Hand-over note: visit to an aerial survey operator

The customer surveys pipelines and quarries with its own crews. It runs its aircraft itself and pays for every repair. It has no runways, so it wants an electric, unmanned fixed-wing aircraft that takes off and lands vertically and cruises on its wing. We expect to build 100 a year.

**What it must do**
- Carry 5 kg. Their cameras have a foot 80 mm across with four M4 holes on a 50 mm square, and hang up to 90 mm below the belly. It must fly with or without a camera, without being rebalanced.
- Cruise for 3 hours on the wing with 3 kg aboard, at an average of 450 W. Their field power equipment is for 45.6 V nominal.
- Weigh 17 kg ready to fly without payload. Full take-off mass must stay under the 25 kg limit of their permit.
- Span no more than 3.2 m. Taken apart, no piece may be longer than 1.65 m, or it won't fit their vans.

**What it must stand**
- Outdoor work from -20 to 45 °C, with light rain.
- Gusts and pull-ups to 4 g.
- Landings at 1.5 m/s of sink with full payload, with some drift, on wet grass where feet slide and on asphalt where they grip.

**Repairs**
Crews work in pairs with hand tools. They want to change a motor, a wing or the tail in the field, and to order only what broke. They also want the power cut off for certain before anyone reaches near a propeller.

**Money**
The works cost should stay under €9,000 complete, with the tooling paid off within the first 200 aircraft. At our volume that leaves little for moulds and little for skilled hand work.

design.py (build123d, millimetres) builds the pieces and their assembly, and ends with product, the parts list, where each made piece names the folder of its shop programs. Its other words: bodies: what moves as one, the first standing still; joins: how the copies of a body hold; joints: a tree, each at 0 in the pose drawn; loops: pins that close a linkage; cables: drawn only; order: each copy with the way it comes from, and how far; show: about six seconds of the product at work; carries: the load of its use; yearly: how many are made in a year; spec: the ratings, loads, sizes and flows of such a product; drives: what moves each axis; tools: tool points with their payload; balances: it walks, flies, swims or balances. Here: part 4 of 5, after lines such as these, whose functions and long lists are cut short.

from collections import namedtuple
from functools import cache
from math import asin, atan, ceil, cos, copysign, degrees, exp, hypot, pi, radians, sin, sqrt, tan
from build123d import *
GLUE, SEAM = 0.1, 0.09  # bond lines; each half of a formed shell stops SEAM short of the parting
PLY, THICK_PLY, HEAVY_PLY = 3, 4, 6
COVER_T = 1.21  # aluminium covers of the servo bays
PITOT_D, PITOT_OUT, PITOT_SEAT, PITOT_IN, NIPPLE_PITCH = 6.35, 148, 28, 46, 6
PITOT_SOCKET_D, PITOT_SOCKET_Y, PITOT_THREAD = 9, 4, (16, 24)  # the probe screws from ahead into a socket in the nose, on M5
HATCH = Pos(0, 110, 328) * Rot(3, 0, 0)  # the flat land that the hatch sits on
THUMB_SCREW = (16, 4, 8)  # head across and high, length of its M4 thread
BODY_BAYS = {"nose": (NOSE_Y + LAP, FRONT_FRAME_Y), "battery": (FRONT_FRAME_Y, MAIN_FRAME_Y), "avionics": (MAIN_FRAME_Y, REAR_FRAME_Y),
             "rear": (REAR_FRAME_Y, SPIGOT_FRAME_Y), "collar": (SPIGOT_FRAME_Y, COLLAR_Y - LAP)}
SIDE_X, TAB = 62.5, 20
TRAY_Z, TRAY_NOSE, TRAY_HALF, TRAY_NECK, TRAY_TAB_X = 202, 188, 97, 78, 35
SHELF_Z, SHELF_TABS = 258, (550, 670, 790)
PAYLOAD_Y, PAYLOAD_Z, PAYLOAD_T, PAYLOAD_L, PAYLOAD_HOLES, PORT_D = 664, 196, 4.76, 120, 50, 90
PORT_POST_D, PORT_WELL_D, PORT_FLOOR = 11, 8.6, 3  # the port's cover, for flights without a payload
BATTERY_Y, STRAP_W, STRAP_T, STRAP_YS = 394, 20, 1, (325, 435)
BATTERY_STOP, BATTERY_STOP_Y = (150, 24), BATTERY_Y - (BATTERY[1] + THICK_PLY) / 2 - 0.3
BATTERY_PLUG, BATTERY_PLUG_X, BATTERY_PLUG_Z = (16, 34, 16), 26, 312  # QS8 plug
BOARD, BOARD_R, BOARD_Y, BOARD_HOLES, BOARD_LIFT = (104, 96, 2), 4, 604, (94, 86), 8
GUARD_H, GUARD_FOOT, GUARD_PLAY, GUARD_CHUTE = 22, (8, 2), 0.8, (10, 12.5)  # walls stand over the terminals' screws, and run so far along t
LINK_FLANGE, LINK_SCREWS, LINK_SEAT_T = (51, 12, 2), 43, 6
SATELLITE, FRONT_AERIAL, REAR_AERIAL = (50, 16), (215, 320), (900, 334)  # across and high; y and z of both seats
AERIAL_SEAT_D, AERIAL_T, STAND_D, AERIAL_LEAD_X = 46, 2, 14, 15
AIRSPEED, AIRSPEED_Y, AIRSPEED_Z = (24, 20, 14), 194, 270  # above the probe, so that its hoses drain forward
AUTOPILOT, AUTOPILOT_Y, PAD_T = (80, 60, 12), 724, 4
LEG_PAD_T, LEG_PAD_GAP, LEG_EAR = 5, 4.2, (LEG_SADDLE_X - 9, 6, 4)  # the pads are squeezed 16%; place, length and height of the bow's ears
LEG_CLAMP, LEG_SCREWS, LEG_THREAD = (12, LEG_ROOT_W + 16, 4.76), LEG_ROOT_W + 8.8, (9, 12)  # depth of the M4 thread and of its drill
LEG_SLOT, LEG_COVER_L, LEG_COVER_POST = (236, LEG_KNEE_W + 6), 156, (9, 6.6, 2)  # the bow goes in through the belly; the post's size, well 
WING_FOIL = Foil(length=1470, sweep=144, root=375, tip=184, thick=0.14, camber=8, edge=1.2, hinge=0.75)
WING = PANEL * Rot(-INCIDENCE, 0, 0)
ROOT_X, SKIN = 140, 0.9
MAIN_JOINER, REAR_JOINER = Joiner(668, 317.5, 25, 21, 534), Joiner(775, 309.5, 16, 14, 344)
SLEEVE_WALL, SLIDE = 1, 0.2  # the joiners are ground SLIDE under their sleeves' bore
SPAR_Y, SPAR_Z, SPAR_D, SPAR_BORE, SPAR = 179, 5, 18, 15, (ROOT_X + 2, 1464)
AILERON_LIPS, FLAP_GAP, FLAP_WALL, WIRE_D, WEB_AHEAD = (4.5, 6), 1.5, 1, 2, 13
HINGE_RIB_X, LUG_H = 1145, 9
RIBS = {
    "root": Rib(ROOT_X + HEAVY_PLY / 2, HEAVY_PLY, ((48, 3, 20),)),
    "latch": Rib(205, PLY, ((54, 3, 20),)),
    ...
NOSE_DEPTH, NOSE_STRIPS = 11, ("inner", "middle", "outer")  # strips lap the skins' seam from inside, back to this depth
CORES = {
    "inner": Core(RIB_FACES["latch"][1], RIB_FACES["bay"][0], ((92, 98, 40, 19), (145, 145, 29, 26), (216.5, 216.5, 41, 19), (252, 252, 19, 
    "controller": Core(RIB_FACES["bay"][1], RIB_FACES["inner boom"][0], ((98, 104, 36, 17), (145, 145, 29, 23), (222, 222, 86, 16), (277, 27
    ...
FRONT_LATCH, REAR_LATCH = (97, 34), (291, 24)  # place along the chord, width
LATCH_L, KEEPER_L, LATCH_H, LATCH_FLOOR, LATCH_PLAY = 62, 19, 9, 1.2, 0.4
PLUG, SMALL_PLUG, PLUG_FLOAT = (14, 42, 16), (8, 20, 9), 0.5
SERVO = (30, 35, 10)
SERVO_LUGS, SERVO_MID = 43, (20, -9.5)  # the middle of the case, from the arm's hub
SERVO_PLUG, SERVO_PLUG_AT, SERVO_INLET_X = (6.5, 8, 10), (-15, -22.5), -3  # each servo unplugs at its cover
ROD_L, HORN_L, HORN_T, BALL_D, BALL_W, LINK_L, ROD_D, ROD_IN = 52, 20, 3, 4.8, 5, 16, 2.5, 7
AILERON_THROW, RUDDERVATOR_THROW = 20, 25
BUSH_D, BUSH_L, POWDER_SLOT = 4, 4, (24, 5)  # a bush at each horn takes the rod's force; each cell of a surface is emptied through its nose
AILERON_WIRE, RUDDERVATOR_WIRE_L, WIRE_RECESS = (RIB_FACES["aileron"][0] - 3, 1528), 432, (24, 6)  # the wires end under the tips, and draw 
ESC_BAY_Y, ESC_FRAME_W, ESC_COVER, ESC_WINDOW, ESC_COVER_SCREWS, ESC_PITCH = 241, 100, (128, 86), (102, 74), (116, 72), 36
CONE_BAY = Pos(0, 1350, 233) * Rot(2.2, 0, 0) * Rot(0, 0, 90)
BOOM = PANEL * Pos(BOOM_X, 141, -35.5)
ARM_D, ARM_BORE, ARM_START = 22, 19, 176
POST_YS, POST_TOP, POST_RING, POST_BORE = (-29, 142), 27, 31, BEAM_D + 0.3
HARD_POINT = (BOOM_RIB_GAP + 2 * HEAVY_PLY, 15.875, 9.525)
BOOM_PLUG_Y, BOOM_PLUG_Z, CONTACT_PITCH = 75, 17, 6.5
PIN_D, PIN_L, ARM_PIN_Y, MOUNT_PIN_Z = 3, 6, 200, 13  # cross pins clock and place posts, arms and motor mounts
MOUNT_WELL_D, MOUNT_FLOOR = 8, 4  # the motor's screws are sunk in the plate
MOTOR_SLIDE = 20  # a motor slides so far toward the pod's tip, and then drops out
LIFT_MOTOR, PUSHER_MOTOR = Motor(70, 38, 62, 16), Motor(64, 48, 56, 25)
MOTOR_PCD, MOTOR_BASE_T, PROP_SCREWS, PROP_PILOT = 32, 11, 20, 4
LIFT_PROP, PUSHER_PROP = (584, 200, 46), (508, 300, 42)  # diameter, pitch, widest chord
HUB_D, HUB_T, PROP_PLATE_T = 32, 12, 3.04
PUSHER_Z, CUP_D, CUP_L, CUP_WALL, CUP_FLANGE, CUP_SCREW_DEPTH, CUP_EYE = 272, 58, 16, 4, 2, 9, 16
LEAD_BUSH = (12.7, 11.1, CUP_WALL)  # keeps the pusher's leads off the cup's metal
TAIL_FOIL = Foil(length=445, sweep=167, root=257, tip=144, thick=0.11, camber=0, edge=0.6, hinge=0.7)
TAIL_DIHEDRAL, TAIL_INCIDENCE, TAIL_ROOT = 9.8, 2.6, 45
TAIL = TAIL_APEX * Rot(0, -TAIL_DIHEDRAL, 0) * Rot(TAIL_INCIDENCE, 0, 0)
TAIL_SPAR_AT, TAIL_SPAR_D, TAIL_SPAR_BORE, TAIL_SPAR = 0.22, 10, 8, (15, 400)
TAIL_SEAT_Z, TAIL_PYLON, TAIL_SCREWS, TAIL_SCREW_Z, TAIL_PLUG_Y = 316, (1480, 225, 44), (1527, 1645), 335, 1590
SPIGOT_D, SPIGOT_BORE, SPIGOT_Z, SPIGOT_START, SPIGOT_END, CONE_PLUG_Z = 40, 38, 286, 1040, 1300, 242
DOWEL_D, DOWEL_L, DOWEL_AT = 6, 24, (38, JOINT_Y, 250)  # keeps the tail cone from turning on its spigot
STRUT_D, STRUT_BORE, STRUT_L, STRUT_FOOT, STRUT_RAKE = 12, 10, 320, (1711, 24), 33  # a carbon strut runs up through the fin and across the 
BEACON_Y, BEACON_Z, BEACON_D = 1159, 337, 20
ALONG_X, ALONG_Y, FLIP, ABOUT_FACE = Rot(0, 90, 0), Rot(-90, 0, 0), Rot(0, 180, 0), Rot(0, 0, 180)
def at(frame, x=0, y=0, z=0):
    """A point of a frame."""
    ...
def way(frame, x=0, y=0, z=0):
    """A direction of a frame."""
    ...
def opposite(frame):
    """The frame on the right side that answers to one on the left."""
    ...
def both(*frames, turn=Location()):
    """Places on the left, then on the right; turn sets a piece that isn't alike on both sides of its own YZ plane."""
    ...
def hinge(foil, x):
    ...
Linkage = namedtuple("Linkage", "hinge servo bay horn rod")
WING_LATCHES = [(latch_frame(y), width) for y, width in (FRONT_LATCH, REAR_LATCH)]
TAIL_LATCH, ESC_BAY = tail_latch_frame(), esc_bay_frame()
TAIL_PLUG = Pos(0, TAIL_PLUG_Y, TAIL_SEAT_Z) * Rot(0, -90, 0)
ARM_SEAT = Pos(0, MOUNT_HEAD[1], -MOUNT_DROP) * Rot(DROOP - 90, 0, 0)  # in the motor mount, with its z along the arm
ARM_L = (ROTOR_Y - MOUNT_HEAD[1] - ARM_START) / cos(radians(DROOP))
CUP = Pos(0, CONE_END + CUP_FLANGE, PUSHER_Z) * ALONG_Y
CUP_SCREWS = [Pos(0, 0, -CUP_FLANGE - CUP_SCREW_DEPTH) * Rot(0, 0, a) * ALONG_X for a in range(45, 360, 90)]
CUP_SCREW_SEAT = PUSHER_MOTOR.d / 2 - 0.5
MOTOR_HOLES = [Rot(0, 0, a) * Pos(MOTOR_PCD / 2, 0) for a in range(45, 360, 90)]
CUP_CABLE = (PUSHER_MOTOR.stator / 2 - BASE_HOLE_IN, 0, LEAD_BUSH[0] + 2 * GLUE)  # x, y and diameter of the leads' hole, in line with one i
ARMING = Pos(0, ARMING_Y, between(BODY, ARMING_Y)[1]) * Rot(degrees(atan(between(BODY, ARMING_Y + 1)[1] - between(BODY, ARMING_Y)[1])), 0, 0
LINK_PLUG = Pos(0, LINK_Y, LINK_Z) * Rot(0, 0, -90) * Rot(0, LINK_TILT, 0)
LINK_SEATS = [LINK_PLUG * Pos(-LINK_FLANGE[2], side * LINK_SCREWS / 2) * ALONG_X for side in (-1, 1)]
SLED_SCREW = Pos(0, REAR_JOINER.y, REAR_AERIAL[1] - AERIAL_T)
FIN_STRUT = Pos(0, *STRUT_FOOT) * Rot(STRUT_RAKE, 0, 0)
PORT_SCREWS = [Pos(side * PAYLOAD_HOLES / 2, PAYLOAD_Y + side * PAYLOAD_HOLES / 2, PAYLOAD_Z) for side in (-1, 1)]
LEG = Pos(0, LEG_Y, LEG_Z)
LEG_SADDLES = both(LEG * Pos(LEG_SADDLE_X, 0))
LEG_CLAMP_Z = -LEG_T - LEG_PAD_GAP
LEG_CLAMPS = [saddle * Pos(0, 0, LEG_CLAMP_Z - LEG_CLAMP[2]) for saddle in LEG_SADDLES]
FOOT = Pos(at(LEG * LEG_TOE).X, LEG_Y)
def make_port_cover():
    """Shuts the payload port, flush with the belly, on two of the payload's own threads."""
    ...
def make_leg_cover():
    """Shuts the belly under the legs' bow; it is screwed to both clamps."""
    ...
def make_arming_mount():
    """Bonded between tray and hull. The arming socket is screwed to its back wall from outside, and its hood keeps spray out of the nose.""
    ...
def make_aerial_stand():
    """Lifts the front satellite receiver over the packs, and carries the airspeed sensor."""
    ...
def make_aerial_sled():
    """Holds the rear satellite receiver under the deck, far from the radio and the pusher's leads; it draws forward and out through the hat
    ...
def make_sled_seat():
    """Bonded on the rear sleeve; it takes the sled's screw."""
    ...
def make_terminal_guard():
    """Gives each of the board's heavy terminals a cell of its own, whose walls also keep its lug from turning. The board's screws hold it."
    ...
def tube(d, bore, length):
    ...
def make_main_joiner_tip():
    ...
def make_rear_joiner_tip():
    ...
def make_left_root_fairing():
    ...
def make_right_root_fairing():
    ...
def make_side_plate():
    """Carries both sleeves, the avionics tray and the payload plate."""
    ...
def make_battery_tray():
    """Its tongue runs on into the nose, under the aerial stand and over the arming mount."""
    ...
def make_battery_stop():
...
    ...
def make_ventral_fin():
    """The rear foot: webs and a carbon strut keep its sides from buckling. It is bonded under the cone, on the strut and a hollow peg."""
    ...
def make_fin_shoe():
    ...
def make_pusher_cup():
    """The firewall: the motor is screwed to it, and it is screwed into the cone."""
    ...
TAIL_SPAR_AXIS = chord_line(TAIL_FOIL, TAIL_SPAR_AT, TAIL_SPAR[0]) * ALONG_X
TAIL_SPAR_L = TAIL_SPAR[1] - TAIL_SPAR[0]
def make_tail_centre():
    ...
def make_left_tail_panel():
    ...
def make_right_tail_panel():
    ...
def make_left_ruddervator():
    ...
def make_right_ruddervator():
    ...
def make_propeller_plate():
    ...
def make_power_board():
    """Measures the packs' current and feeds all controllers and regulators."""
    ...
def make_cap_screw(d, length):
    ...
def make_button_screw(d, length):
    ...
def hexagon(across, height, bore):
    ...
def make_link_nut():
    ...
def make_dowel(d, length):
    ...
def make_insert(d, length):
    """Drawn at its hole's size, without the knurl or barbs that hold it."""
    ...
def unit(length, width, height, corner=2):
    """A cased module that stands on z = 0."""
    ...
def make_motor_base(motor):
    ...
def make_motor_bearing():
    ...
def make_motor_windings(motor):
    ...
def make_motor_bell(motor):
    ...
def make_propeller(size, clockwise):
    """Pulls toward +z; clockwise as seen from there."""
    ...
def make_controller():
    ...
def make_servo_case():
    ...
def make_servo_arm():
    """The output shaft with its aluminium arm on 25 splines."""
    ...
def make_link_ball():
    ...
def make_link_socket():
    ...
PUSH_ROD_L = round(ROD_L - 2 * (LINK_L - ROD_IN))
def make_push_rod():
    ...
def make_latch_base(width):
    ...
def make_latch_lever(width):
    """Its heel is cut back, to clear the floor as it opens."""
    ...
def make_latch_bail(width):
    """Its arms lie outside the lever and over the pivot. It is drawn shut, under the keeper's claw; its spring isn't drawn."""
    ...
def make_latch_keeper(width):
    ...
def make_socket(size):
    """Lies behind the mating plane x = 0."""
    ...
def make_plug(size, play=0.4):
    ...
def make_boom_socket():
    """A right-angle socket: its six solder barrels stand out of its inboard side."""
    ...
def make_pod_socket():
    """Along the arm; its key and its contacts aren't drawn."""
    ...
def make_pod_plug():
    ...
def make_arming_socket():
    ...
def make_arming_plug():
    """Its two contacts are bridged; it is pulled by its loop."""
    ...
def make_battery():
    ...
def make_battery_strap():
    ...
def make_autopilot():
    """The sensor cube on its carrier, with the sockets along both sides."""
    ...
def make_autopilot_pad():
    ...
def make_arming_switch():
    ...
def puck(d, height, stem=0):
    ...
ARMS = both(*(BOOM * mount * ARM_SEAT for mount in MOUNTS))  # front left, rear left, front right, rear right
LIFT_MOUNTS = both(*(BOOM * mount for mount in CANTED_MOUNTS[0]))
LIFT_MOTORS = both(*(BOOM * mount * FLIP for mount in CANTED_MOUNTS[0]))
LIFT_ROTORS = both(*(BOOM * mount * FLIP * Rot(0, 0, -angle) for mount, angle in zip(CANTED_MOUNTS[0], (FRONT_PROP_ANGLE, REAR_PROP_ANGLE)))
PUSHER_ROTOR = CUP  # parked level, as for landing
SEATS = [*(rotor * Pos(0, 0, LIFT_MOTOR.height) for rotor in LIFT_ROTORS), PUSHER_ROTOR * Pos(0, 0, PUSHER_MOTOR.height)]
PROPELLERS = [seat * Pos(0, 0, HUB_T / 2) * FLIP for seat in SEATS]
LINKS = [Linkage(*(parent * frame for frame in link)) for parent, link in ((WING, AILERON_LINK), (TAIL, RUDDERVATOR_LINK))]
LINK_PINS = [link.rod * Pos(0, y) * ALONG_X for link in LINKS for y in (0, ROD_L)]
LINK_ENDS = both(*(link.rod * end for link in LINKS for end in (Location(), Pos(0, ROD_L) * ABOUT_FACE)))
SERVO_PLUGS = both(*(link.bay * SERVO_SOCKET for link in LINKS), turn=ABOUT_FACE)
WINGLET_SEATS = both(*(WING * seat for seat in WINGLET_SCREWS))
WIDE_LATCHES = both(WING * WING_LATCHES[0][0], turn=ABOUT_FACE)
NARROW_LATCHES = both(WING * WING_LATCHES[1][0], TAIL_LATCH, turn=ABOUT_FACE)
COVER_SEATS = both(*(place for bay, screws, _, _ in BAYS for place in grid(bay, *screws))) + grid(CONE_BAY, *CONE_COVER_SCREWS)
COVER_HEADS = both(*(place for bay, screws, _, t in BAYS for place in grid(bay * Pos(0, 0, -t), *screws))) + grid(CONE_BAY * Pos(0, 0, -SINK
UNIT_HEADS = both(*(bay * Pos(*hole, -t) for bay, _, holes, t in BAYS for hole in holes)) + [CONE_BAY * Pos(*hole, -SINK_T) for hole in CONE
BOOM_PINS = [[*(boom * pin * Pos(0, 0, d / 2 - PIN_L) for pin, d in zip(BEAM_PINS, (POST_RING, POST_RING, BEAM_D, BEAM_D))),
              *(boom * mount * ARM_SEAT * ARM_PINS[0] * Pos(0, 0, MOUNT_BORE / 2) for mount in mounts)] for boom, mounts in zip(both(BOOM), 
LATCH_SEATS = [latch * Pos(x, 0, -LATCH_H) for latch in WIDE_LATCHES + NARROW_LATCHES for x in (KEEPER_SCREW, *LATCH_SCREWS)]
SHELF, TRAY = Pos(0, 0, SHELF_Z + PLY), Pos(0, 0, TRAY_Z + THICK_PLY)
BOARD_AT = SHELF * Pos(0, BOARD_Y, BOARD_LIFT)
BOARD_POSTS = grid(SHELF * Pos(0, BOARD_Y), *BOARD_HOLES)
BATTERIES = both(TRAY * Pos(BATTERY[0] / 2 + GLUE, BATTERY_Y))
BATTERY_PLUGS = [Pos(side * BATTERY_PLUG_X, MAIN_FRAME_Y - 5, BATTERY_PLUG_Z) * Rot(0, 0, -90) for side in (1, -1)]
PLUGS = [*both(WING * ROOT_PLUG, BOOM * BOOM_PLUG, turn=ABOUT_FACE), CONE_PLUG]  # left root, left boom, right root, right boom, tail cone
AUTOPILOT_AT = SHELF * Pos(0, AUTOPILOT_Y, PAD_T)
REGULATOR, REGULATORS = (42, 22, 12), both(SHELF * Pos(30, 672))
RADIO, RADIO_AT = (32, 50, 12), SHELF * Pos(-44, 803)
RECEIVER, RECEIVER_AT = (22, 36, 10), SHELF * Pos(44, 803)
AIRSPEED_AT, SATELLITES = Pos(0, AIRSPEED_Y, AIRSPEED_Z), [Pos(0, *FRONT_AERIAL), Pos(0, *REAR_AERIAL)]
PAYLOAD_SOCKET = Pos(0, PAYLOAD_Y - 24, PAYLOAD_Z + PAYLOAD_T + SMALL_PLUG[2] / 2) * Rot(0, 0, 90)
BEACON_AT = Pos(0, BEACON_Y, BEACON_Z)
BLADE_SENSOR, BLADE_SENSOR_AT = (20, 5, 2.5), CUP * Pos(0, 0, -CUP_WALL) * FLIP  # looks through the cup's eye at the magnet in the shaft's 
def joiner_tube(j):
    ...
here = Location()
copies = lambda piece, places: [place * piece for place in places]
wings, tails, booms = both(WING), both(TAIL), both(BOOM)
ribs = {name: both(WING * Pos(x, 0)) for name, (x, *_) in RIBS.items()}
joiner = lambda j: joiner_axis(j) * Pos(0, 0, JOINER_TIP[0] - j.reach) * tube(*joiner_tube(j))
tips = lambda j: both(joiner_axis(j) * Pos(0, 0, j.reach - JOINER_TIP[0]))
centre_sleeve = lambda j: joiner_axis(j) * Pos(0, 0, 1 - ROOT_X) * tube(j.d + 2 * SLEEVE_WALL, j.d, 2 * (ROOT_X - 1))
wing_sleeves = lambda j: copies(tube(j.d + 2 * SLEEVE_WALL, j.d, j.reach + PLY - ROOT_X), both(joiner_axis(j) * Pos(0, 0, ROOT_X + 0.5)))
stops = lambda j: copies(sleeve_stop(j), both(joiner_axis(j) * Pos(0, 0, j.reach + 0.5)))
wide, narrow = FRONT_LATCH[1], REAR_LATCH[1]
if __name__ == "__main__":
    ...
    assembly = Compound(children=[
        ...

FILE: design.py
        *copies(make_side_plate(), both(Pos(SIDE_X, 0))),  # Side plate
        Pos(0, 0, TRAY_Z) * make_battery_tray(),  # Battery tray-1
        TRAY * Pos(0, BATTERY_STOP_Y) * make_battery_stop(),  # Battery stop-1
        Pos(0, 0, SHELF_Z) * make_avionics_tray(),  # Avionics tray-1
        Pos(0, PAYLOAD_Y, PAYLOAD_Z) * make_payload_plate(),  # Payload plate-1
        here * make_port_cover(),  # Port cover-1
        *copies(make_button_screw(4, 8), [place * Pos(0, 0, -PORT_FLOOR) * FLIP for place in PORT_SCREWS]),  # Port screw, nylon patch lock
        *copies(make_leg_saddle(), LEG_SADDLES),  # Leg saddle
        *copies(make_leg_pad(), [saddle * Pos(0, 0, z) for saddle in LEG_SADDLES for z in (LEG_PAD_GAP - LEG_PAD_T, LEG_CLAMP_Z)]),  # Leg pad
        LEG * make_leg_bow(),  # Leg bow-1
        *copies(make_leg_clamp(), LEG_CLAMPS),  # Leg clamp
        *copies(make_foot(), both(FOOT, turn=ABOUT_FACE)),  # Foot
        *copies(make_button_screw(4, 12), [clamp * Pos(0, side * LEG_SCREWS / 2) * FLIP for clamp in LEG_CLAMPS for side in (-1, 1)]),  # Leg screw, thread lock
        here * make_leg_cover(),  # Leg cover-1
        *copies(make_button_screw(3, 6), [clamp * Pos(0, 0, -LEG_COVER_POST[2]) * FLIP for clamp in LEG_CLAMPS]),  # Leg cover screw, nylon patch lock
        centre_sleeve(MAIN_JOINER),  # Main centre sleeve-1
        centre_sleeve(REAR_JOINER),  # Rear centre sleeve-1
        joiner(MAIN_JOINER),  # Main joiner-1
        joiner(REAR_JOINER),  # Rear joiner-1
        *copies(make_main_joiner_tip(), tips(MAIN_JOINER)),  # Main joiner tip
        *copies(make_rear_joiner_tip(), tips(REAR_JOINER)),  # Rear joiner tip
        wings[0] * make_left_root_fairing(),  # Left root fairing-1
        wings[1] * make_right_root_fairing(),  # Right root fairing-1

        *copies(make_battery(), BATTERIES),  # Battery
        *copies(make_battery_strap(), [TRAY * Pos(0, y) for y in STRAP_YS]),  # Battery strap
        *copies(make_socket(BATTERY_PLUG), BATTERY_PLUGS),  # Battery socket
        *copies(make_plug(BATTERY_PLUG, play=-0.04), BATTERY_PLUGS),  # Battery plug
        here * make_arming_mount(),  # Arming mount-1
        LINK_PLUG * make_arming_socket(),  # Arming socket-1
        LINK_PLUG * make_arming_plug(),  # Arming plug-1
        BOARD_AT * make_power_board(),  # Power board-1
        *copies(hexagon(5.5, BOARD_LIFT, 3), BOARD_POSTS),  # Board standoff
        *copies(make_button_screw(3, 6), [post * Pos(0, 0, -PLY) * FLIP for post in BOARD_POSTS]),  # Board screw, thread lock
        BOARD_AT * Pos(0, 0, BOARD[2]) * make_terminal_guard(),  # Terminal guard-1
        *copies(make_button_screw(3, 8), [post * Pos(0, 0, BOARD_LIFT + BOARD[2] + GUARD_FOOT[1]) for post in BOARD_POSTS]),  # Guard screw, thread lock
        *copies(unit(*REGULATOR), REGULATORS),  # Regulator
        SHELF * Pos(0, AUTOPILOT_Y) * make_autopilot_pad(),  # Autopilot pad-1
        AUTOPILOT_AT * make_autopilot(),  # Autopilot-1
        RADIO_AT * unit(*RADIO),  # Data radio-1
        RECEIVER_AT * unit(*RECEIVER),  # Control receiver-1
        ARMING * make_arming_switch(),  # Arming switch-1
        here * make_aerial_stand(),  # Aerial stand-1
        here * make_aerial_sled(),  # Aerial sled-1
        here * make_sled_seat(),  # Sled seat-1
        AIRSPEED_AT * unit(*AIRSPEED),  # Airspeed sensor-1
        *copies(puck(*SATELLITE), SATELLITES),  # Satellite receiver
        BEACON_AT * puck(BEACON_D, 3.5, 5.5),  # Beacon-1
        *copies(make_socket(PLUG), PLUGS[::2]),  # Joint socket
        *copies(make_boom_socket(), PLUGS[1::2]),  # Boom socket
        *copies(make_plug(PLUG, 2 * PLUG_FLOAT), PLUGS),  # Joint plug
        *copies(make_socket(SMALL_PLUG), [TAIL_PLUG, PAYLOAD_SOCKET]),  # Small socket
        TAIL_PLUG * make_plug(SMALL_PLUG),  # Small plug-1

        wings[0] * make_left_upper_skin(),  # Left upper skin-1
        wings[0] * make_left_lower_skin(),  # Left lower skin-1
        wings[1] * make_right_upper_skin(),  # Right upper skin-1
        wings[1] * make_right_lower_skin(),  # Right lower skin-1
        wings[0] * make_left_winglet(),  # Left winglet-1
        wings[1] * make_right_winglet(),  # Right winglet-1
        wings[0] * make_left_aileron(),  # Left aileron-1
        wings[1] * make_right_aileron(),  # Right aileron-1
        *copies(make_root_rib(), ribs["root"]),  # Root rib
        *copies(make_latch_rib(), ribs["latch"]),  # Latch rib
        *copies(make_bay_rib(), ribs["bay"]),  # Bay rib
        *copies(make_inner_boom_rib(), ribs["inner boom"]),  # Inner boom rib
        *copies(make_outer_boom_rib(), ribs["outer boom"]),  # Outer boom rib
        *copies(make_aileron_rib(), ribs["aileron"]),  # Aileron rib
        *copies(make_servo_rib(), ribs["servo"]),  # Servo rib
        *copies(make_hinge_rib(), ribs["hinge"]),  # Hinge rib
        *copies(make_tip_rib(), ribs["tip"]),  # Tip rib
        wings[0] * make_left_inner_core(),  # Left inner core-1
        wings[1] * make_right_inner_core(),  # Right inner core-1
        wings[0] * make_left_controller_core(),  # Left controller core-1
        wings[1] * make_right_controller_core(),  # Right controller core-1
        wings[0] * make_left_middle_core(),  # Left middle core-1
        wings[1] * make_right_middle_core(),  # Right middle core-1
        wings[0] * make_left_aileron_core(),  # Left aileron core-1
        wings[1] * make_right_aileron_core(),  # Right aileron core-1
        wings[0] * make_left_servo_core(),  # Left servo core-1
        wings[1] * make_right_servo_core(),  # Right servo core-1
        wings[0] * make_left_tip_core(),  # Left tip core-1
        wings[1] * make_right_tip_core(),  # Right tip core-1
        wings[0] * make_left_inner_nose_strip(),  # Left inner nose strip-1
        wings[1] * make_right_inner_nose_strip(),  # Right inner nose strip-1
        wings[0] * make_left_middle_nose_strip(),  # Left middle nose strip-1
        wings[1] * make_right_middle_nose_strip(),  # Right middle nose strip-1
        wings[0] * make_left_outer_nose_strip(),  # Left outer nose strip-1
        wings[1] * make_right_outer_nose_strip(),  # Right outer nose strip-1
        *copies(make_rear_web(), both(WING * hinge(WING_FOIL, HINGE_RIB_X) * Pos(0, -WEB_AHEAD - PLY / 2), turn=ABOUT_FACE)),  # Rear web
        *copies(tube(SPAR_D, SPAR_BORE, SPAR[1] - SPAR[0]), both(WING * Pos(SPAR[0], SPAR_Y, SPAR_Z) * ALONG_X)),  # Wing spar
        *wing_sleeves(MAIN_JOINER),  # Main wing sleeve
        *wing_sleeves(REAR_JOINER),  # Rear wing sleeve
        *stops(MAIN_JOINER),  # Main sleeve stop
        *stops(REAR_JOINER),  # Rear sleeve stop
        *copies(make_latch_bearer(), both(*(WING * frame * Pos(0, 0, -LATCH_H - THICK_PLY) for frame, _ in WING_LATCHES), turn=ABOUT_FACE)),  # Latch bearer
        *copies(make_hard_point(), both(*(BOOM * Pos(0, y, POST_TOP) for y in POST_YS))),  # Hard point
        *copies(make_front_screw_well(), both(BOOM * Pos(0, POST_YS[0], POST_TOP + HARD_POINT[2]))),  # Front screw well
        *copies(make_rear_screw_well(), both(BOOM * Pos(0, POST_YS[1], POST_TOP + HARD_POINT[2]))),  # Rear screw well
        *copies(make_controller_frame(), both(WING * ESC_BAY)),  # Controller frame
        *copies(make_servo_frame(), both(LINKS[0].bay)),  # Servo frame
        *copies(make_aileron_hinge_wire(), both(WING * hinge(WING_FOIL, AILERON_WIRE[0]) * ALONG_X)),  # Aileron hinge wire
        *copies(make_latch_base(wide), WIDE_LATCHES),  # Wide latch base
        *copies(make_latch_lever(wide), WIDE_LATCHES),  # Wide latch lever
        *copies(make_latch_bail(wide), WIDE_LATCHES),  # Wide latch bail
        *copies(make_latch_keeper(wide), WIDE_LATCHES),  # Wide keeper
        *copies(make_latch_base(narrow), NARROW_LATCHES),  # Narrow latch base
        *copies(make_latch_lever(narrow), NARROW_LATCHES),  # Narrow latch lever
        *copies(make_latch_bail(narrow), NARROW_LATCHES),  # Narrow latch bail
        *copies(make_latch_keeper(narrow), NARROW_LATCHES),  # Narrow keeper
        *copies(make_insert(2.5, 4), LATCH_SEATS),  # Latch insert
        *copies(make_button_screw(2.5, 5), [seat * Pos(0, 0, LATCH_FLOOR) for seat in LATCH_SEATS]),  # Latch screw, nylon patch lock

        *copies(make_left_boom_shell(), booms),  # Left boom shell
        *copies(make_right_boom_shell(), booms),  # Right boom shell
        *copies(make_boom_beam(), booms),  # Boom beam
        *copies(make_beam_doubler(), [boom * Pos(0, BOOM_PLUG_Y) for boom in booms]),  # Beam doubler

        *copies(make_boom_arm(1), [ARMS[0], ARMS[3]]),  # Clockwise boom arm
        *copies(make_boom_arm(-1), ARMS[1:3]),  # Anticlockwise boom arm
        *copies(make_dowel(PIN_D, PIN_L), sum(BOOM_PINS, [])),  # Boom pin
        *copies(make_pod_strip(), [boom * end for boom in booms for end in (ABOUT_FACE, here)]),  # Pod strip
        *copies(make_keel_strip(), booms),  # Keel strip
        booms[0] * make_left_plug_saddle(),  # Left plug saddle-1
        booms[1] * make_right_plug_saddle(),  # Right plug saddle-1
        *copies(make_boom_post(), both(*(BOOM * Pos(0, y) for y in POST_YS))),  # Boom post
        *copies(make_cap_screw(5, 20), both(*(BOOM * Pos(0, y, POST_TOP + HARD_POINT[2]) for y in POST_YS))),  # Boom screw, nylon patch lock
        *copies(make_motor_mount(), LIFT_MOUNTS),  # Motor mount
        *copies(make_pod_socket(), [mount * ARM_SEAT for mount in LIFT_MOUNTS]),  # Pod socket
        *copies(make_pod_plug(), [mount * ARM_SEAT for mount in LIFT_MOUNTS]),  # Pod plug
        *copies(make_lead_boot(), LIFT_MOUNTS),  # Lead boot
        *copies(make_motor_base(LIFT_MOTOR), LIFT_MOTORS),  # Lift motor base
        *copies(make_motor_windings(LIFT_MOTOR), LIFT_MOTORS),  # Lift motor stator
        *copies(make_motor_bearing(), [motor * Pos(0, 0, z) for motor in LIFT_MOTORS for z in (1, LIFT_MOTOR.height - 13)]),  # Lift motor bearing
        *copies(make_motor_bell(LIFT_MOTOR), LIFT_ROTORS),  # Lift motor rotor
        *copies(make_propeller(LIFT_PROP, True), [PROPELLERS[0], PROPELLERS[3]]),  # Clockwise lift propeller
        *copies(make_propeller(LIFT_PROP, False), PROPELLERS[1:3]),  # Anticlockwise lift propeller
        *copies(make_controller(), both(*(WING * ESC_BAY * Pos(0, side * ESC_PITCH / 2) for side in (-1, 1)))),  # Lift controller
        *copies(make_controller_cover(), both(WING * ESC_BAY)),  # Controller cover

        here * make_tail_cone(),  # Tail cone-1
        here * make_ventral_fin(),  # Ventral fin-1
        FIN_STRUT * tube(STRUT_D, STRUT_BORE, STRUT_L),  # Fin strut-1
        here * make_fin_shoe(),  # Fin shoe-1
        CUP * make_pusher_cup(),  # Pusher cup-1
        CUP * Pos(*CUP_CABLE[:2], -CUP_WALL) * tube(*LEAD_BUSH),  # Lead bush-1
        BLADE_SENSOR_AT * puck(*BLADE_SENSOR),  # Blade sensor-1
        *copies(make_button_screw(3, 6), [CUP * place * Pos(0, 0, CUP_SCREW_SEAT) for place in CUP_SCREWS]),  # Cup screw, thread lock
        CUP * make_motor_base(PUSHER_MOTOR),  # Pusher motor base-1
        CUP * make_motor_windings(PUSHER_MOTOR),  # Pusher motor stator-1
        *copies(make_motor_bearing(), [CUP * Pos(0, 0, z) for z in (1, PUSHER_MOTOR.height - 13)]),  # Pusher motor bearing
        PUSHER_ROTOR * make_motor_bell(PUSHER_MOTOR),  # Pusher motor rotor-1
        PROPELLERS[4] * make_propeller(PUSHER_PROP, True),  # Pusher propeller-1
        CONE_BAY * make_controller(),  # Pusher controller-1
        CONE_BAY * make_pusher_controller_cover(),  # Pusher controller cover-1
        *copies(make_cap_screw(4, 10), [motor * hole * Pos(0, 0, -t) * FLIP for motor, t in (*((m, MOUNT_FLOOR) for m in LIFT_MOTORS), (CUP, CUP_WALL)) for hole in MOTOR_HOLES]),  # Motor screw, thread lock
        *copies(make_propeller_plate(), [seat * Pos(0, 0, HUB_T) for seat in SEATS]),  # Propeller plate
        *copies(make_cap_screw(3, 20), [seat * Pos(side * PROP_SCREWS / 2, 0, HUB_T + PROP_PLATE_T) for seat in SEATS for side in (-1, 1)]),  # Propeller screw, thread lock

        here * make_tail_centre(),  # Tail centre-1
        tails[0] * make_left_tail_panel(),  # Left tail panel-1
        tails[1] * make_right_tail_panel(),  # Right tail panel-1
        tails[0] * make_left_ruddervator(),  # Left ruddervator-1
        tails[1] * make_right_ruddervator(),  # Right ruddervator-1
        *copies(tube(TAIL_SPAR_D, TAIL_SPAR_BORE, TAIL_SPAR_L), both(TAIL * TAIL_SPAR_AXIS)),  # Tail spar
        *copies(make_ruddervator_hinge_wire(), both(TAIL * hinge(TAIL_FOIL, TAIL_ROOT + 1) * ALONG_X)),  # Ruddervator hinge wire
        *copies(make_insert(4, 8), [Pos(0, y, TAIL_SEAT_Z) for y in TAIL_SCREWS]),  # Tail insert
        *copies(make_cap_screw(4, 25), [Pos(0, y, TAIL_SCREW_Z) for y in TAIL_SCREWS]),  # Tail screw, nylon patch lock

        *copies(make_servo_case(), both(*(link.servo for link in LINKS), turn=FLIP)),  # Servo case
        *copies(make_servo_arm(), both(*(link.servo for link in LINKS), turn=ABOUT_FACE)),  # Servo arm
        *copies(make_servo_cover(), both(*(link.bay * Pos(0, 0, -COVER_T / 2) for link in LINKS), turn=FLIP)),  # Servo cover
        *copies(make_plug(SERVO_PLUG, play=-0.04), SERVO_PLUGS),  # Servo plug
        *copies(make_socket(SERVO_PLUG), SERVO_PLUGS),  # Servo socket
        *copies(tube(BUSH_D, WIRE_D + 0.04, BUSH_L), both(*(link.hinge * ALONG_X * Pos(0, 0, -BUSH_L / 2) for link in LINKS))),  # Hinge bush
        *copies(make_push_rod(), both(*(link.rod * Pos(0, (ROD_L + PUSH_ROD_L) / 2) * ALONG_Y for link in LINKS))),  # Push rod
        *copies(make_link_socket(), LINK_ENDS),  # Link socket
        *copies(hexagon(5, 1.25, ROD_D), [end * Pos(0, LINK_L) * ALONG_Y for end in LINK_ENDS]),  # Rod lock nut
        *copies(make_link_ball(), both(*LINK_PINS)),  # Link ball
        *copies(make_cap_screw(2, 12), both(*(pin * Pos(0, 0, -BALL_W / 2) * FLIP for pin in LINK_PINS))),  # Link screw
        *copies(make_link_nut(), both(*(pin * Pos(0, 0, BALL_W / 2 + HORN_T) for pin in LINK_PINS))),  # Link nut
        *copies(make_button_screw(3, 6), [seat * FLIP for seat in UNIT_HEADS]),  # Unit screw, thread lock
        *copies(make_insert(2.5, 4), [*(seat * FLIP for seat in COVER_SEATS), *LINK_SEATS, SLED_SCREW, *(seat * Pos(0, 0, -SKIN - 2 * GLUE) for seat in WINGLET_SEATS)]),  # Cover insert
        *copies(make_button_screw(2.5, 5), [*(seat * FLIP for seat in COVER_HEADS), *(seat * Pos(0, 0, LINK_FLANGE[2]) for seat in LINK_SEATS), SLED_SCREW * Pos(0, 0, AERIAL_T), *WINGLET_SEATS]),  # Cover screw, nylon patch lock
    ])


# ---------------------------------------------------------------- product
def names(piece, *numbers):
    return [f"{piece}-{k}" for k in numbers]


def share(piece, k, each):
    """The copies of a piece that belong to the k-th of like groups."""
    return names(piece, *range((k - 1) * each + 1, k * each + 1))


def xyz(v):
    return [round(c, 4) for c in v]


def made(piece_names, material, finish):
    return {name: {"folder": name.lower().replace(" ", "_"), "material": material, "finish": finish} for name in piece_names}


def handed(*piece_names):
    return [f"{hand} {name}" for name in piece_names for hand in ("Left", "Right")]


def bought(name, material, finish, grams=None, **more):
    return {"bought": name, "material": material, "finish": finish, **({"grams": grams} if grams else {}), **more}


def tapped(d, start, end):
    return {"male": False, "d": d, "pitch": {2.5: 0.45, 3: 0.5, 4: 0.7, 5: 0.8}[d], "from": xyz(start), "to": xyz(end)}


def carbon_tube(d, bore, length, work=""):
    return bought(f"carbon fibre tube {d:g} x {bore:g} x {length:.0f}, roll-wrapped{work}", "carbon fibre", "black plastic", round(pi / 4 * (d * d - bore * bore) * length * 1.55e-3))


def motor_pieces(title, name, motor, grams):
    mounting = [tapped(4, at(hole), at(hole, z=MOTOR_BASE_T - 1)) for hole in MOTOR_HOLES]
    seat = [tapped(3, (side * PROP_SCREWS / 2, 0, motor.height), (side * PROP_SCREWS / 2, 0, motor.height - 6.5)) for side in (-1, 1)]
    return {f"{title} base": bought(name, "aluminium 7075", "black anodised", round(0.14 * grams), threads=mounting),
            f"{title} stator": bought(name, "copper on silicon steel", "copper", round(0.5 * grams)),
            f"{title} bearing": bought(name, "stainless steel", "stainless steel", 4),
            f"{title} rotor": bought(name, "aluminium and steel", "black anodised", round(0.36 * grams) - 8, threads=seat)}


def latch_pieces(title, width):
    name = f"flush over-centre draw latch {LATCH_L} x {width} with keeper, 400 N"
    return {f"{title} latch base": bought(name, "aluminium 6061", "black anodised", width // 5), f"{title} latch lever": bought(name, "aluminium 6061", WHITE, width // 7),
            f"{title} latch bail": bought(name, "stainless steel", "stainless steel", 4), f"{title} keeper": bought(name, "aluminium 6061", "black anodised", 3)}


WHITE, DARK, CASE = "#ebe7e4 paint", "#38363a plastic", "black plastic"
RIB_NAMES = [f"{name.capitalize()} rib" for name in RIBS]
CORE_NAMES, NOSE_STRIP_NAMES = [f"{name} core" for name in CORES], [f"{name} nose strip" for name in NOSE_STRIPS]
SEAM_STRIP_NAMES = [f"{bay.capitalize()} seam strip" for bay in BODY_BAYS]
SERVO_NAME = "digital wing servo 30 x 35 x 10, metal gears 320:1, magnetic encoder, 7.4 V, 1.1 N m, 0.12 s"
LINK_NAME = "ball link M2.5 with a 4.8 ball, bore 2"
ESC_THREADS = [tapped(3, (x, 0, 0), (x, 0, 6)) for x, _ in CONE_ESC_HOLES]

PIECES = {
    **made(["Hull", "Deck", "Hatch", *handed("upper skin", "lower skin", "boom shell")], "PC-ABS", WHITE),
    **made(["Nose cap", "Tail collar", "Tail cone", "Ventral fin", "Tail centre", *handed("root fairing", "winglet", "aileron", "tail panel", "ruddervator")], "PA12", WHITE),
    **made(["Hatch tongue", "Fin shoe", "Port cover", "Aerial stand", "Aerial sled", "Main joiner tip", "Rear joiner tip", "Front screw well", "Rear screw well",
            "Pod strip", "Keel strip", *SEAM_STRIP_NAMES, *handed("plug saddle", *NOSE_STRIP_NAMES)], "PA12", "#ebe7e4 plastic"),
    **made(handed(*CORE_NAMES), "foam", "light grey foam"),
    **made(["Foot"], "PA12", "#6b6664 plastic"),
    **made([*RIB_NAMES, "Rear web", "Front frame", "Main frame", "Rear frame", "Spigot frame", "Side plate", "Battery tray", "Avionics tray", "Latch bearer",
            "Controller frame", "Servo frame", "Main sleeve stop", "Rear sleeve stop", "Front leg frame", "Rear leg frame", "Battery stop", "Post doubler"], "plywood", "plywood"),
    **made(["Servo cover"], "aluminium 5052-H32", WHITE),
    **made(["Controller cover", "Pusher controller cover"], "aluminium 6063-T6", "#d9d9d9 anodised"),
    **made(["Leg saddle"], "aluminium 6061-T6", "black anodised"),
    **made(["Leg bow"], "alloy steel 42CrMo4", "#77706d paint"),
    **made(["Payload plate", "Propeller plate", "Motor mount", "Boom beam", "Boom post", "Hard point", "Pusher cup", "Front hatch post", "Rear hatch post"], "aluminium 6061-T6", "black anodised"),
    **made(["Aileron hinge wire", "Ruddervator hinge wire"], "stainless steel 304", "stainless steel"),
    **made(["Hatch gasket", "Autopilot pad"], "foam", "light grey foam"),
    **made(["Power board"], "FR4", "black plastic"),
    **made(["Leg clamp", "Beam doubler"], "aluminium 6061-T6", "black anodised"),
    **made(["Leg pad"], "rubber EPDM", "black rubber"),
    **made(["Leg cover", "Arming mount", "Terminal guard", "Sled seat", "Lead boot"], "PA12", "#ebe7e4 plastic"),
    "Tail spigot": carbon_tube(SPIGOT_D, SPIGOT_BORE, SPIGOT_END - SPIGOT_START),
    "Wing spar": carbon_tube(SPAR_D, SPAR_BORE, SPAR[1] - SPAR[0]),
    "Tail spar": carbon_tube(TAIL_SPAR_D, TAIL_SPAR_BORE, TAIL_SPAR_L),
    "Fin strut": carbon_tube(STRUT_D, STRUT_BORE, STRUT_L),
    **{f"{turn} boom arm": carbon_tube(ARM_D, ARM_BORE, ARM_L, f", cut and drilled for the {turn.lower()} rotor") for turn in ("Clockwise", "Anticlockwise")},
    **{f"{title} {piece}": carbon_tube(*sizes) for title, j in (("Main", MAIN_JOINER), ("Rear", REAR_JOINER)) for piece, sizes in (
        ("joiner", (*joiner_tube(j), " and ground to 0.03")), ("centre sleeve", (j.d + 2 * SLEEVE_WALL, j.d, 2 * (ROOT_X - 1))), ("wing sleeve", (j.d + 2 * SLEEVE_WALL, j.d, j.reach + PLY - ROOT_X)))},
    **motor_pieces("Lift motor", "brushless outrunner motor 6216, 200 KV, 52 V, 87 A peak, sensorless", LIFT_MOTOR, 423),
    **motor_pieces("Pusher motor", "brushless outrunner motor 5625, 180 KV, 52 V, 85 A peak, sensorless, with a magnet in its shaft's end", PUSHER_MOTOR, 563),
    "Clockwise lift propeller": bought("carbon propeller 23 x 7.9 inch, clockwise", "carbon fibre", DARK, 62),
    "Anticlockwise lift propeller": bought("carbon propeller 23 x 7.9 inch, anticlockwise", "carbon fibre", DARK, 62),
    "Pusher propeller": bought("carbon pusher propeller 20 x 12 inch", "carbon fibre", DARK, 66),
    "Lift controller": bought("brushless speed controller 80 A, 60 V, with telemetry", "aluminium", "black anodised", 75, threads=ESC_THREADS),
    "Pusher controller": bought("brushless speed controller 100 A, 60 V, with telemetry and propeller parking by an angle sensor", "aluminium", "black anodised", 85, threads=ESC_THREADS),
    "Servo case": bought(SERVO_NAME, "aluminium", "#a3262a anodised", 27,
                         threads=[tapped(3, (SERVO_MID[0], SERVO_MID[1] + y, -SERVO[2] / 2), (SERVO_MID[0], SERVO_MID[1] + y, SERVO[2] / 2)) for _, y in SERVO_HOLES]),
    "Servo arm": bought(SERVO_NAME, "aluminium", "aluminium", 3),
    "Link socket": bought(LINK_NAME, "PA6", CASE, 0.4, threads=[tapped(ROD_D, (0, LINK_L, 0), (0, LINK_L - ROD_IN - 1, 0))]),
    "Link ball": bought(LINK_NAME, "stainless steel", "stainless steel", 0.4),
    **latch_pieces("Wide", FRONT_LATCH[1]),
    **latch_pieces("Narrow", REAR_LATCH[1]),
    "Battery": bought("lithium polymer battery pack 6S, 22.8 V, 32 Ah, 730 Wh, with protection, thermistor and lifting loop", "lithium polymer", "#2b4a78 plastic", 2950),
    "Battery strap": bought("hook-and-loop battery strap 20 wide", "fabric", "black fabric", 10, flexible=True),
    "Battery socket": bought("QS8-S anti-spark panel socket, 180 A, 320 A peak", "PA6", CASE, 20),
    "Battery plug": bought("QS8-S plug, 180 A, 320 A peak", "PA6", CASE, 18),
    "Arming socket": bought("QS8-S anti-spark panel socket with flange, 180 A, 320 A peak", "PA6", CASE, 21),
    "Arming plug": bought("QS8-S shorting plug with pull loop, 180 A, 320 A peak", "PA6", "red plastic", 24),
    "Joint socket": bought("keyed blind-mate socket, 6 floating power contacts of 80 A and 8 signal contacts", "PBT", CASE, 14),
    "Joint plug": bought("keyed blind-mate plug, 6 power contacts of 80 A and 8 signal contacts", "PBT", CASE, 14),
    "Boom socket": bought("keyed blind-mate socket, right-angle, 6 floating power contacts of 80 A with solder barrels", "PBT", CASE, 16),
    "Pod socket": bought("keyed round 3-pole motor socket, 4 mm contacts, 60 A, 100 A peak", "PA6", "yellow plastic", 6),
    "Pod plug": bought("keyed round 3-pole motor plug, 4 mm contacts, 60 A, 100 A peak", "PA6", "yellow plastic", 5),
    "Servo socket": bought("keyed locking 3-pin socket, sealed, 3 A", "PBT", CASE, 0.6),
    "Servo plug": bought("keyed locking 3-pin plug, sealed, 3 A", "PBT", CASE, 0.6),
    "Small socket": bought("keyed 6-pin socket, 5 A", "PBT", "green plastic", 2),
    "Small plug": bought("keyed 6-pin plug, 5 A", "PBT", "green plastic", 2),
    "Regulator": bought("step-down regulator module, 60 V in, set to 5.3 V or 7.4 V, 10 A, fused", "aluminium", "#2f5fa8 anodised", 28),
    "Autopilot": bought("autopilot with triple inertial sensors and barometer on its carrier, 5 V 3 W", "ABS", "#3c3c40 plastic", 85),
    "Data radio": bought("data radio 900 MHz with aerial, 5 V 4 W", "ABS", CASE, 35),
    "Control receiver": bought("radio control receiver 2.4 GHz, 5 V", "ABS", CASE, 12),
    "Arming switch": bought("sealed lit push switch 12 mm, 3.3 V", "aluminium", "black anodised", 6),
    "Pitot probe": bought(f"screw-in pitot-static probe {PITOT_D} x {PITOT_OUT + PITOT_THREAD[1]}, M5, with drain hole", "aluminium", "stainless steel", 10,
                          threads=[{**tapped(5, (0, 0, PITOT_THREAD[0]), (0, 0, PITOT_THREAD[1])), "male": True}]),
    "Pitot socket": bought("socket for a screw-in pitot-static probe, M5, with two O-rings and two hose nipples", "aluminium", "aluminium", 5,
                           threads=[tapped(5, (0, 0, PITOT_THREAD[0]), (0, 0, PITOT_THREAD[1] + 2))]),
    "Airspeed sensor": bought("differential pressure airspeed sensor, 5 V", "ABS", CASE, 10),
    "Satellite receiver": bought("GNSS receiver with aerial and compass, 5 V", "ABS", CASE, 40),
    "Beacon": bought("LED beacon 5 V 0.5 W", "PC", "#ebe7e4 plastic", 3),
    "Blade sensor": bought("magnetic angle sensor for a shaft's end, absolute over one turn, 5 V", "ABS", CASE, 4),
    "Hinge bush": bought(f"sintered bronze plain bush {WIRE_D} x {BUSH_D} x {BUSH_L}", "sintered bronze", "bronze", 0.3),
    "Lead bush": bought("nylon cable bush {} x {} x {}".format(*LEAD_BUSH), "PA6", CASE, 0.2),
    "Hatch screw": bought(f"captive knurled thumb screw M4 x {THUMB_SCREW[2]}, low head", "stainless steel A2", WHITE, 7,
                          threads=[{**tapped(4, (0, 0, 0), (0, 0, -THUMB_SCREW[2])), "male": True}]),
    "Board standoff": bought("hexagon standoff M3 x 8, female-female", "brass", "brass", 1.2, threads=[tapped(3, (0, 0, 0), (0, 0, BOARD_LIFT))]),
    **{name: {"bought": size, "material": "stainless steel A2", "finish": "stainless steel"} for name, size in {
        "Port screw, nylon patch lock": "ISO7380 M4x8", "Leg screw, thread lock": "ISO7380 M4x12", "Board screw, thread lock": "ISO7380 M3x6", "Cup screw, thread lock": "ISO7380 M3x6",
        "Leg cover screw, nylon patch lock": "ISO7380 M3x6", "Guard screw, thread lock": "ISO7380 M3x8",
        "Unit screw, thread lock": "ISO7380 M3x6", "Latch screw, nylon patch lock": "ISO7380 M2.5x5", "Cover screw, nylon patch lock": "ISO7380 M2.5x5", "Boom screw, nylon patch lock": "ISO4762 M5x20",
        "Motor screw, thread lock": "ISO4762 M4x10", "Propeller screw, thread lock": "ISO4762 M3x20", "Tail screw, nylon patch lock": "ISO4762 M4x25",
        "Link screw": "ISO4762 M2x12", "Link nut": "ISO10511 M2", "Rod lock nut": "ISO4035 M2.5", "Push rod": f"ROD M2.5x{PUSH_ROD_L}", "Tail dowel": f"ISO2338 {DOWEL_D}x{DOWEL_L}",
        "Boom pin": f"ISO2338 {PIN_D}x{PIN_L}"}.items()},
    "Tail insert": {"bought": "INSERT M4x8"},
    **{name: bought("barbed press-in insert M2.5 x 4, for plastics and plywood", "brass", "brass", 0.2, threads=[tapped(2.5, (0, 0, 0), (0, 0, -4))]) for name in ("Latch insert", "Cover insert")},
}

BODIES, JOINTS, LOOPS, DRIVES, JOINS = {"airframe": []}, [], [], [], []


def glue(piece, *others):
    JOINS.extend([piece, other, "glue"] for other in others)


def fit_inserts(piece, inserts, direction):
    JOINS.extend([piece, insert, "press"] for insert in inserts)  # the tail's two are set hot
    return put(inserts, direction, 15)


def put(copies, direction=None, travel=None, **more):
    return {"put": [copies] if isinstance(copies, str) else copies, **({"from": xyz(direction), "travel": travel} if direction else {}), **more}


def group(name, *group_steps):
    return {"group": name, "steps": list(group_steps)}


def turning(name, on, frame, axis, **more):
    JOINTS.append({"name": name, "type": "hinge", "on": on, "moves": name, "at": xyz(at(frame)), "axis": xyz(way(frame, *axis)), **more})


X, Y, Z = Vector(1, 0, 0), Vector(0, 1, 0), Vector(0, 0, 1)

# Rotors: 1 to 4 lift, 5 pushes
ROTORS = ("front left rotor", "rear left rotor", "front right rotor", "rear right rotor", "pusher")
BLADES = ("Clockwise lift propeller-1", "Anticlockwise lift propeller-1", "Anticlockwise lift propeller-2", "Clockwise lift propeller-2", "Pusher propeller-1")
MOTOR_COPIES, PROPELLER_STEPS = [], []
for k, (rotor, blade, frame) in enumerate(zip(ROTORS, BLADES, PROPELLERS), 1):
    title, number = ("Lift motor", k) if k < 5 else ("Pusher motor", 1)
    stator, bell = f"{title} stator-{number}", f"{title} rotor-{number}"
    MOTOR_COPIES.append([f"{title} base-{number}", stator, bell, *share(f"{title} bearing", number, 2)])
    BODIES[rotor] = [bell, blade, f"Propeller plate-{k}", *share("Propeller screw, thread lock", k, 2)]
    turning(rotor, "airframe", frame, (0, 0, 1))
    DRIVES.append({"joint": rotor, "by": [stator, bell], **({"rated": 2.1, "peak": 3.8, "speed": 6000 * 6} if k < 5 else {"rated": 2.6, "peak": 4.4, "speed": 7000 * 6})})
    PROPELLER_STEPS += [put(copies, way(frame, z=-1), 30) for copies in (blade, f"Propeller plate-{k}", share("Propeller screw, thread lock", k, 2))]

# Control surfaces, each with its servo and push rod
SURFACES = (("Left aileron", AILERON_THROW), ("Left ruddervator", RUDDERVATOR_THROW), ("Right aileron", AILERON_THROW), ("Right ruddervator", RUDDERVATOR_THROW))
SIDED_LINKS = [*LINKS, *(Linkage(*map(opposite, link)) for link in LINKS)]
FLAP_STEPS, SERVO_STEPS = [], []
for k, ((title, throw), link) in enumerate(zip(SURFACES, SIDED_LINKS), 1):
    flap_name, side, bay = title.lower(), (k + 1) // 2, (k + 1) % 2
    arm_name, rod_name = f"{flap_name} servo", f"{flap_name} rod"
    balls, screws, nuts, sockets, locks = (share(piece, k, 2) for piece in ("Link ball", "Link screw", "Link nut", "Link socket", "Rod lock nut"))
    BODIES[arm_name] = [f"Servo arm-{k}", balls[0], screws[0], nuts[0]]
    BODIES[flap_name] = [f"{title}-1", f"Hinge bush-{k}", balls[1], screws[1], nuts[1]]
    glue(f"{title}-1", f"Hinge bush-{k}")
    FLAP_STEPS.append([group(flap_name, put(f"{title}-1"), put(f"Hinge bush-{k}", way(link.hinge, y=-1), 15)), put(f"@{flap_name}", way(link.hinge, y=1), 90)])
    BODIES[rod_name] = [f"Push rod-{k}", *sockets, *locks]
    turning(flap_name, "airframe", link.hinge, (1, 0, 0), range=[-throw, throw])
    turning(arm_name, "airframe", link.servo, (1, 0, 0), range=[-throw, throw])
    turning(rod_name, arm_name, link.rod, (1, 0, 0), range=[-throw, throw])  # both ball links work in one plane, as hinges
    LOOPS.append({"between": [rod_name, flap_name], "at": xyz(at(link.rod, y=ROD_L)), "axis": xyz(way(link.rod, x=1))})
    DRIVES.append({"joint": flap_name, "by": [f"Servo case-{k}", f"Servo arm-{k}"], "rated": 0.4, "peak": 1.1, "speed": 500})
    down, outboard, along = way(link.bay, z=-1), way(link.rod, x=3 - 2 * side), way(link.rod, y=1)
    glue(f"Servo cover-{k}", f"Servo plug-{k}")  # on foam tape
    JOINS.append([f"Servo socket-{k}", f"Servo plug-{k}", "press"])  # its lock isn't drawn
    SERVO_STEPS.append([
        fit_inserts(title.replace("ruddervator", "tail panel-1") if bay else f"Servo frame-{side}", share("Cover insert", side, 12)[4 * bay:4 * bay + 4], down),
        group(f"{flap_name} drive", put([f"Servo case-{k}", f"Servo arm-{k}"]), put(f"Servo cover-{k}", down, 30), put(share("Unit screw, thread lock", side, 8)[2 * bay:2 * bay + 2], down, 10),
              put(f"Servo plug-{k}", -down, 15), put(f"Servo socket-{k}", way(SERVO_PLUGS[k - 1], x=-1), 6)),
        put(f"@{flap_name} drive", down, 30), put(share("Cover screw, nylon patch lock", side, 12)[4 * bay:4 * bay + 4], down, 10),
        group(f"{flap_name} link", put(f"Push rod-{k}"), put(locks[0], -along, 10), put(locks[1], along, 10), put([sockets[0], balls[0]], -along, 10), put([sockets[1], balls[1]], along, 10)),
        put(f"@{flap_name} link", -outboard, 10), put(screws, -outboard, 14), put(nuts, outboard, 8)])


def latch_steps(title, number, k, frame, under_keeper, under_base):
    """k counts all six latches."""
    out, inserts = way(frame, z=1), share("Latch insert", k, 3)
    return [fit_inserts(under_keeper, inserts[:1], out), fit_inserts(under_base, inserts[1:], out),
            put([f"{title} {part}-{number}" for part in ("latch base", "latch lever", "latch bail", "keeper")], out, 15), put(share("Latch screw, nylon patch lock", k, 3), out, 20)]


def wing_steps(side, hand):
    """Closes one wing on its spar and ribs, and fits its aileron and controllers."""
    s, frame, boom = 3 - 2 * side, both(WING)[side - 1], both(BOOM)[side - 1]
    out, up, aft = way(frame, x=s), way(frame, z=1), way(frame, y=1)
    ribs = {name: f"{title}-{side}" for name, title in zip(RIBS, RIB_NAMES)}
    upper, lower, spar, web = f"{hand} upper skin-1", f"{hand} lower skin-1", f"Wing spar-{side}", f"Rear web-{side}"
    bearers, points, hinge_wire = share("Latch bearer", side, 2), share("Hard point", side, 2), f"Aileron hinge wire-{side}"
    plug, socket, down = f"Joint plug-{2 * side - 1}", f"Boom socket-{side}", way(both(WING * ESC_BAY)[side - 1], z=-1)
    cores, strips = ([f"{hand} {name}-1" for name in kind] for kind in (CORE_NAMES, NOSE_STRIP_NAMES))
    wells = [f"Front screw well-{side}", f"Rear screw well-{side}"]
    winglet, seats = f"{hand} winglet-1", [(k, way(seat, z=1)) for k, seat in enumerate(WINGLET_SEATS[4 * side - 4:4 * side], 28 + 4 * side)]
    glue(upper, lower, *wells)
    for piece in (*ribs.values(), *cores, *strips, web):
        glue(piece, upper, lower)
    glue(web, *(ribs[name] for name in ("aileron", "servo", "hinge", "tip")))
    # The skins grow 3 mm a metre against carbon between -20 and 20 C. So each tube is bonded at one station, and slides, waxed, in the other ribs and the winglet.
    # The wing's sleeves are bonded with the body's own joiners in them, which sets their pitch.
    glue(spar, ribs["inner boom"], ribs["outer boom"])
    for title in ("Main", "Rear"):
        glue(f"{title} wing sleeve-{side}", f"{title} sleeve stop-{side}", ribs["root"])
    for well, point in zip(wells, points):
        glue(well, point)
    for piece in bearers:
        glue(piece, ribs["root"], ribs["latch"])
    for piece in (*points, socket):
        glue(piece, ribs["inner boom"], ribs["outer boom"])
    glue(plug, ribs["root"])
    glue(hinge_wire, f"{hand} winglet-1")  # by a dab of sealant at its outer end only
    glue(f"Controller frame-{side}", lower, ribs["bay"], ribs["inner boom"])
    glue(f"Servo frame-{side}", lower, ribs["servo"], ribs["hinge"])
    threaded_on = lambda *which: [put(ribs[name], out, WING_FOIL.length - round(RIBS[name].x)) for name in which]
    return group(
        f"{hand} wing", put(spar), *threaded_on("root", "latch", "bay", "inner boom"), put([*points, socket], way(boom, x=s), 30), *threaded_on(*list(RIBS)[4:]),
        put(bearers, -out, 80), put(plug, -out, 20), put(web, aft, 30),
        *(step for title, j in (("Main", MAIN_JOINER), ("Rear", REAR_JOINER)) for step in (put(f"{title} wing sleeve-{side}", -s * X, j.reach), put(f"{title} sleeve stop-{side}", s * X, 8))),
        put([f"Controller frame-{side}", f"Servo frame-{side}"], -up, 20), put(wells, way(boom, z=1), 30), *(put(strip, -aft, 20) for strip in strips),
        put(lower, -up, 40), put(cores, up, 60), put(upper, up, 50),
        group(f"{hand} tip", put(winglet), *(fit_inserts(winglet, [f"Cover insert-{k}"], outward) for k, outward in seats)), put(f"@{hand} tip", out, 20),
        *(put(f"Cover screw, nylon patch lock-{k}", outward, 10) for k, outward in seats),
        *FLAP_STEPS[2 * side - 2], put(hinge_wire, way(SIDED_LINKS[2 * side - 2].hinge, x=s), AILERON_WIRE_L + 10), *SERVO_STEPS[2 * side - 2],
        fit_inserts(f"Controller frame-{side}", share("Cover insert", side, 12)[8:], down),
        group(f"{hand} controllers", put(f"Controller cover-{side}"), put(share("Lift controller", side, 2), -down, 20), put(share("Unit screw, thread lock", side, 8)[4:], down, 10)),
        put(f"@{hand} controllers", down, 30), put(share("Cover screw, nylon patch lock", side, 12)[8:], down, 10))

def boom_steps(side, hand):
    """The harness is soldered to the boom's plug on the bench and drawn through the open tubes; it gets its two sockets at the arms' ends, and the mounts go on over them.
    The shells close after that. A motor goes up into its pod, and slides along the arm into its socket."""
    frame, beam, doubler = both(BOOM)[side - 1], f"Boom beam-{side}", f"Beam doubler-{side}"
    shells, up = (f"Left boom shell-{side}", f"Right boom shell-{side}"), way(frame, z=1)
    arms, mounts, motors, tubes = [], [], [], [blade.replace("lift propeller", "boom arm") for blade in BLADES[2 * side - 2:2 * side]]
    for k, post, arm in zip((2 * side - 1, 2 * side), share("Boom post", side, 2), tubes):
        outward, shaft, mount, boot = way(ARMS[k - 1], z=-1), way(LIFT_MOTORS[k - 1], z=1), f"Motor mount-{k}", f"Lead boot-{k}"
        glue(beam, post)
        glue(arm, beam, mount, *shells)
        glue(mount, f"Pod socket-{k}")
        glue(boot, MOTOR_COPIES[k - 1][0], f"Pod plug-{k}")
        arms += [put(arm, outward, 60)]
        mounts += [group(f"mount {k}", put(mount), put(f"Pod socket-{k}", -outward, 35)), put(f"@mount {k}", outward, 35)]
        motors += [group(f"motor {k}", put(MOTOR_COPIES[k - 1]), put(boot, -outward, 10), put(f"Pod plug-{k}", -outward, 10)),
                   put(f"@motor {k}", path=[xyz(outward * MOTOR_SLIDE), xyz(shaft * 50)]), put(share("Motor screw, thread lock", k, 4), -shaft, 30)]
    pins, saddle, strips = share("Boom pin", side, 6), f"{hand} plug saddle-1", [*share("Pod strip", side, 2), f"Keel strip-{side}"]
    for pin, piece in zip(pins, (*share("Boom post", side, 2), *tubes, *share("Motor mount", side, 2))):
        glue(pin, piece)
    for strip in strips:
        glue(strip, *shells)
    glue(*shells)
    glue(doubler, beam, saddle)
    glue(saddle, f"Joint plug-{2 * side}")
    return group(f"{hand} boom", put(beam), put(share("Boom post", side, 2), along=beam), put(doubler, up, 15), *arms, put(saddle, up, 15), put(f"Joint plug-{2 * side}", up, 25),
                 *mounts, *(put(pin, way(place, z=1), 10) for pin, place in zip(pins, BOOM_PINS[side - 1])),
                 put(shells[0], way(frame, x=1), 50), put(strips, way(frame, x=-1), 50), put(shells[1], way(frame, x=-1), 50), *motors)


def tail_panel_steps(side, hand):
    tail_panel, link, s = f"{hand} tail panel-1", SIDED_LINKS[2 * side - 1], 3 - 2 * side
    along_spar = way(both(TAIL * TAIL_SPAR_AXIS)[side - 1], z=1)
    glue(tail_panel, "Tail centre-1", f"Tail spar-{side}")
    glue(tail_panel, f"Ruddervator hinge wire-{side}")  # by a dab of sealant at its outer end only
    glue("Tail centre-1", f"Tail spar-{side}")
    return [group(f"{hand} tail", put(tail_panel), *FLAP_STEPS[2 * side - 1], put(f"Ruddervator hinge wire-{side}", way(link.hinge, x=s), RUDDERVATOR_WIRE_L + 5),
                  put(f"Tail spar-{side}", -along_spar, TAIL_SPAR_L), *SERVO_STEPS[2 * side - 1]), put(f"@{hand} tail", along_spar, 45)]


LEG_FRAMES = ["Front leg frame-1", "Rear leg frame-1"]
FRAMES, SIDE_PLATES = ("Front frame-1", "Main frame-1", "Rear frame-1"), names("Side plate", 1, 2)
ON_SHELF = ["Autopilot pad-1", "Data radio-1", "Control receiver-1", *names("Regulator", 1, 2)]
ON_STAND, SEAM_STRIPS = ["Airspeed sensor-1", "Satellite receiver-1"], [copy for name in SEAM_STRIP_NAMES for copy in names(name, 1, 2)]
for shell in ("Hull-1", "Deck-1"):
    glue(shell, "Nose cap-1", "Tail collar-1", *FRAMES, "Spigot frame-1", *SEAM_STRIPS)
glue("Deck-1", "Hull-1", "Hatch gasket-1", "Post doubler-1", "Rear hatch post-1", "Left root fairing-1", "Right root fairing-1", "Main centre sleeve-1", "Rear centre sleeve-1")
for plate in SIDE_PLATES:
    glue(plate, *FRAMES[1:], "Avionics tray-1", "Payload plate-1", "Main centre sleeve-1", "Rear centre sleeve-1")
glue("Post doubler-1", "Front hatch post-1")
glue("Battery tray-1", *FRAMES[:2], "Battery stop-1", "Aerial stand-1")
glue("Arming mount-1", "Battery tray-1", "Hull-1")
glue("Aerial stand-1", *ON_STAND)
glue("Aerial sled-1", "Satellite receiver-2")
glue("Sled seat-1", "Rear centre sleeve-1")
for leg_frame_copy in LEG_FRAMES:
    glue(leg_frame_copy, "Hull-1", "Battery tray-1", *names("Leg saddle", 1, 2))
glue("Avionics tray-1", *ON_SHELF)  # the electronics stick on foam tape, and peel off through the hatch
glue("Autopilot pad-1", "Autopilot-1")
glue("Main frame-1", *names("Battery socket", 1, 2))
glue("Hull-1", "Arming switch-1")  # bedded in sealant; its nut is left off
glue("Payload plate-1", "Small socket-2")
glue("Nose cap-1", "Pitot socket-1")
for title in ("Main", "Rear"):
    glue(f"{title} joiner-1", *names(f"{title} joiner tip", 1, 2))
JOINS.append(["Arming plug-1", "Arming socket-1", "press"])  # it holds by its sprung contacts
glue("Hatch-1", "Hatch tongue-1")
glue("Tail collar-1", "Tail spigot-1", "Tail dowel-1", "Joint socket-3", "Beacon-1")
glue("Spigot frame-1", "Tail spigot-1")
glue("Ventral fin-1", "Fin shoe-1", "Fin strut-1")
glue("Pusher cup-1", "Lead bush-1", "Blade sensor-1")
glue("Tail cone-1", "Ventral fin-1", "Fin strut-1", "Joint plug-5", "Small socket-1")
glue("Tail centre-1", "Small plug-1")
for side, hand in ((1, "Left"), (2, "Right")):
    glue(f"{hand} root fairing-1", "Main centre sleeve-1", "Rear centre sleeve-1", f"Joint socket-{side}")
    glue("Leg bow-1", f"Foot-{side}")
    glue(f"Leg saddle-{side}", f"Leg pad-{2 * side - 1}")
    glue(f"Leg clamp-{side}", f"Leg pad-{2 * side}")
    # The plugs hold by their sprung contacts, the straps by hook and loop; both open by hand
    JOINS += [[f"Battery plug-{side}", f"Battery socket-{side}", "press"], *([f"Battery strap-{side}", pack, "tie"] for pack in names("Battery", 1, 2))]

HATCH_UP, CONE_DOWN, LINK_OUT, STRUT_UP = way(HATCH, z=1), way(CONE_BAY, z=-1), way(LINK_PLUG, x=1), way(FIN_STRUT, z=1)
ORDER = [
    put("Hull-1"), put("Arming switch-1", way(ARMING, z=-1), 20),
    group("shelf", put("Avionics tray-1"), put(share("Board standoff", 1, 4), Z, 10), put(share("Board screw, thread lock", 1, 4), -Z, 10),
          put("Power board-1", Z, 10), put("Terminal guard-1", Z, 30), put(share("Guard screw, thread lock", 1, 4), Z, 10)),
    group("leg mount", put(LEG_FRAMES[0]), put(names("Leg saddle", 1, 2), Y, 10), put(LEG_FRAMES[1], Y, 10), put(names("Leg pad", 1, 3), -Z, 15)),
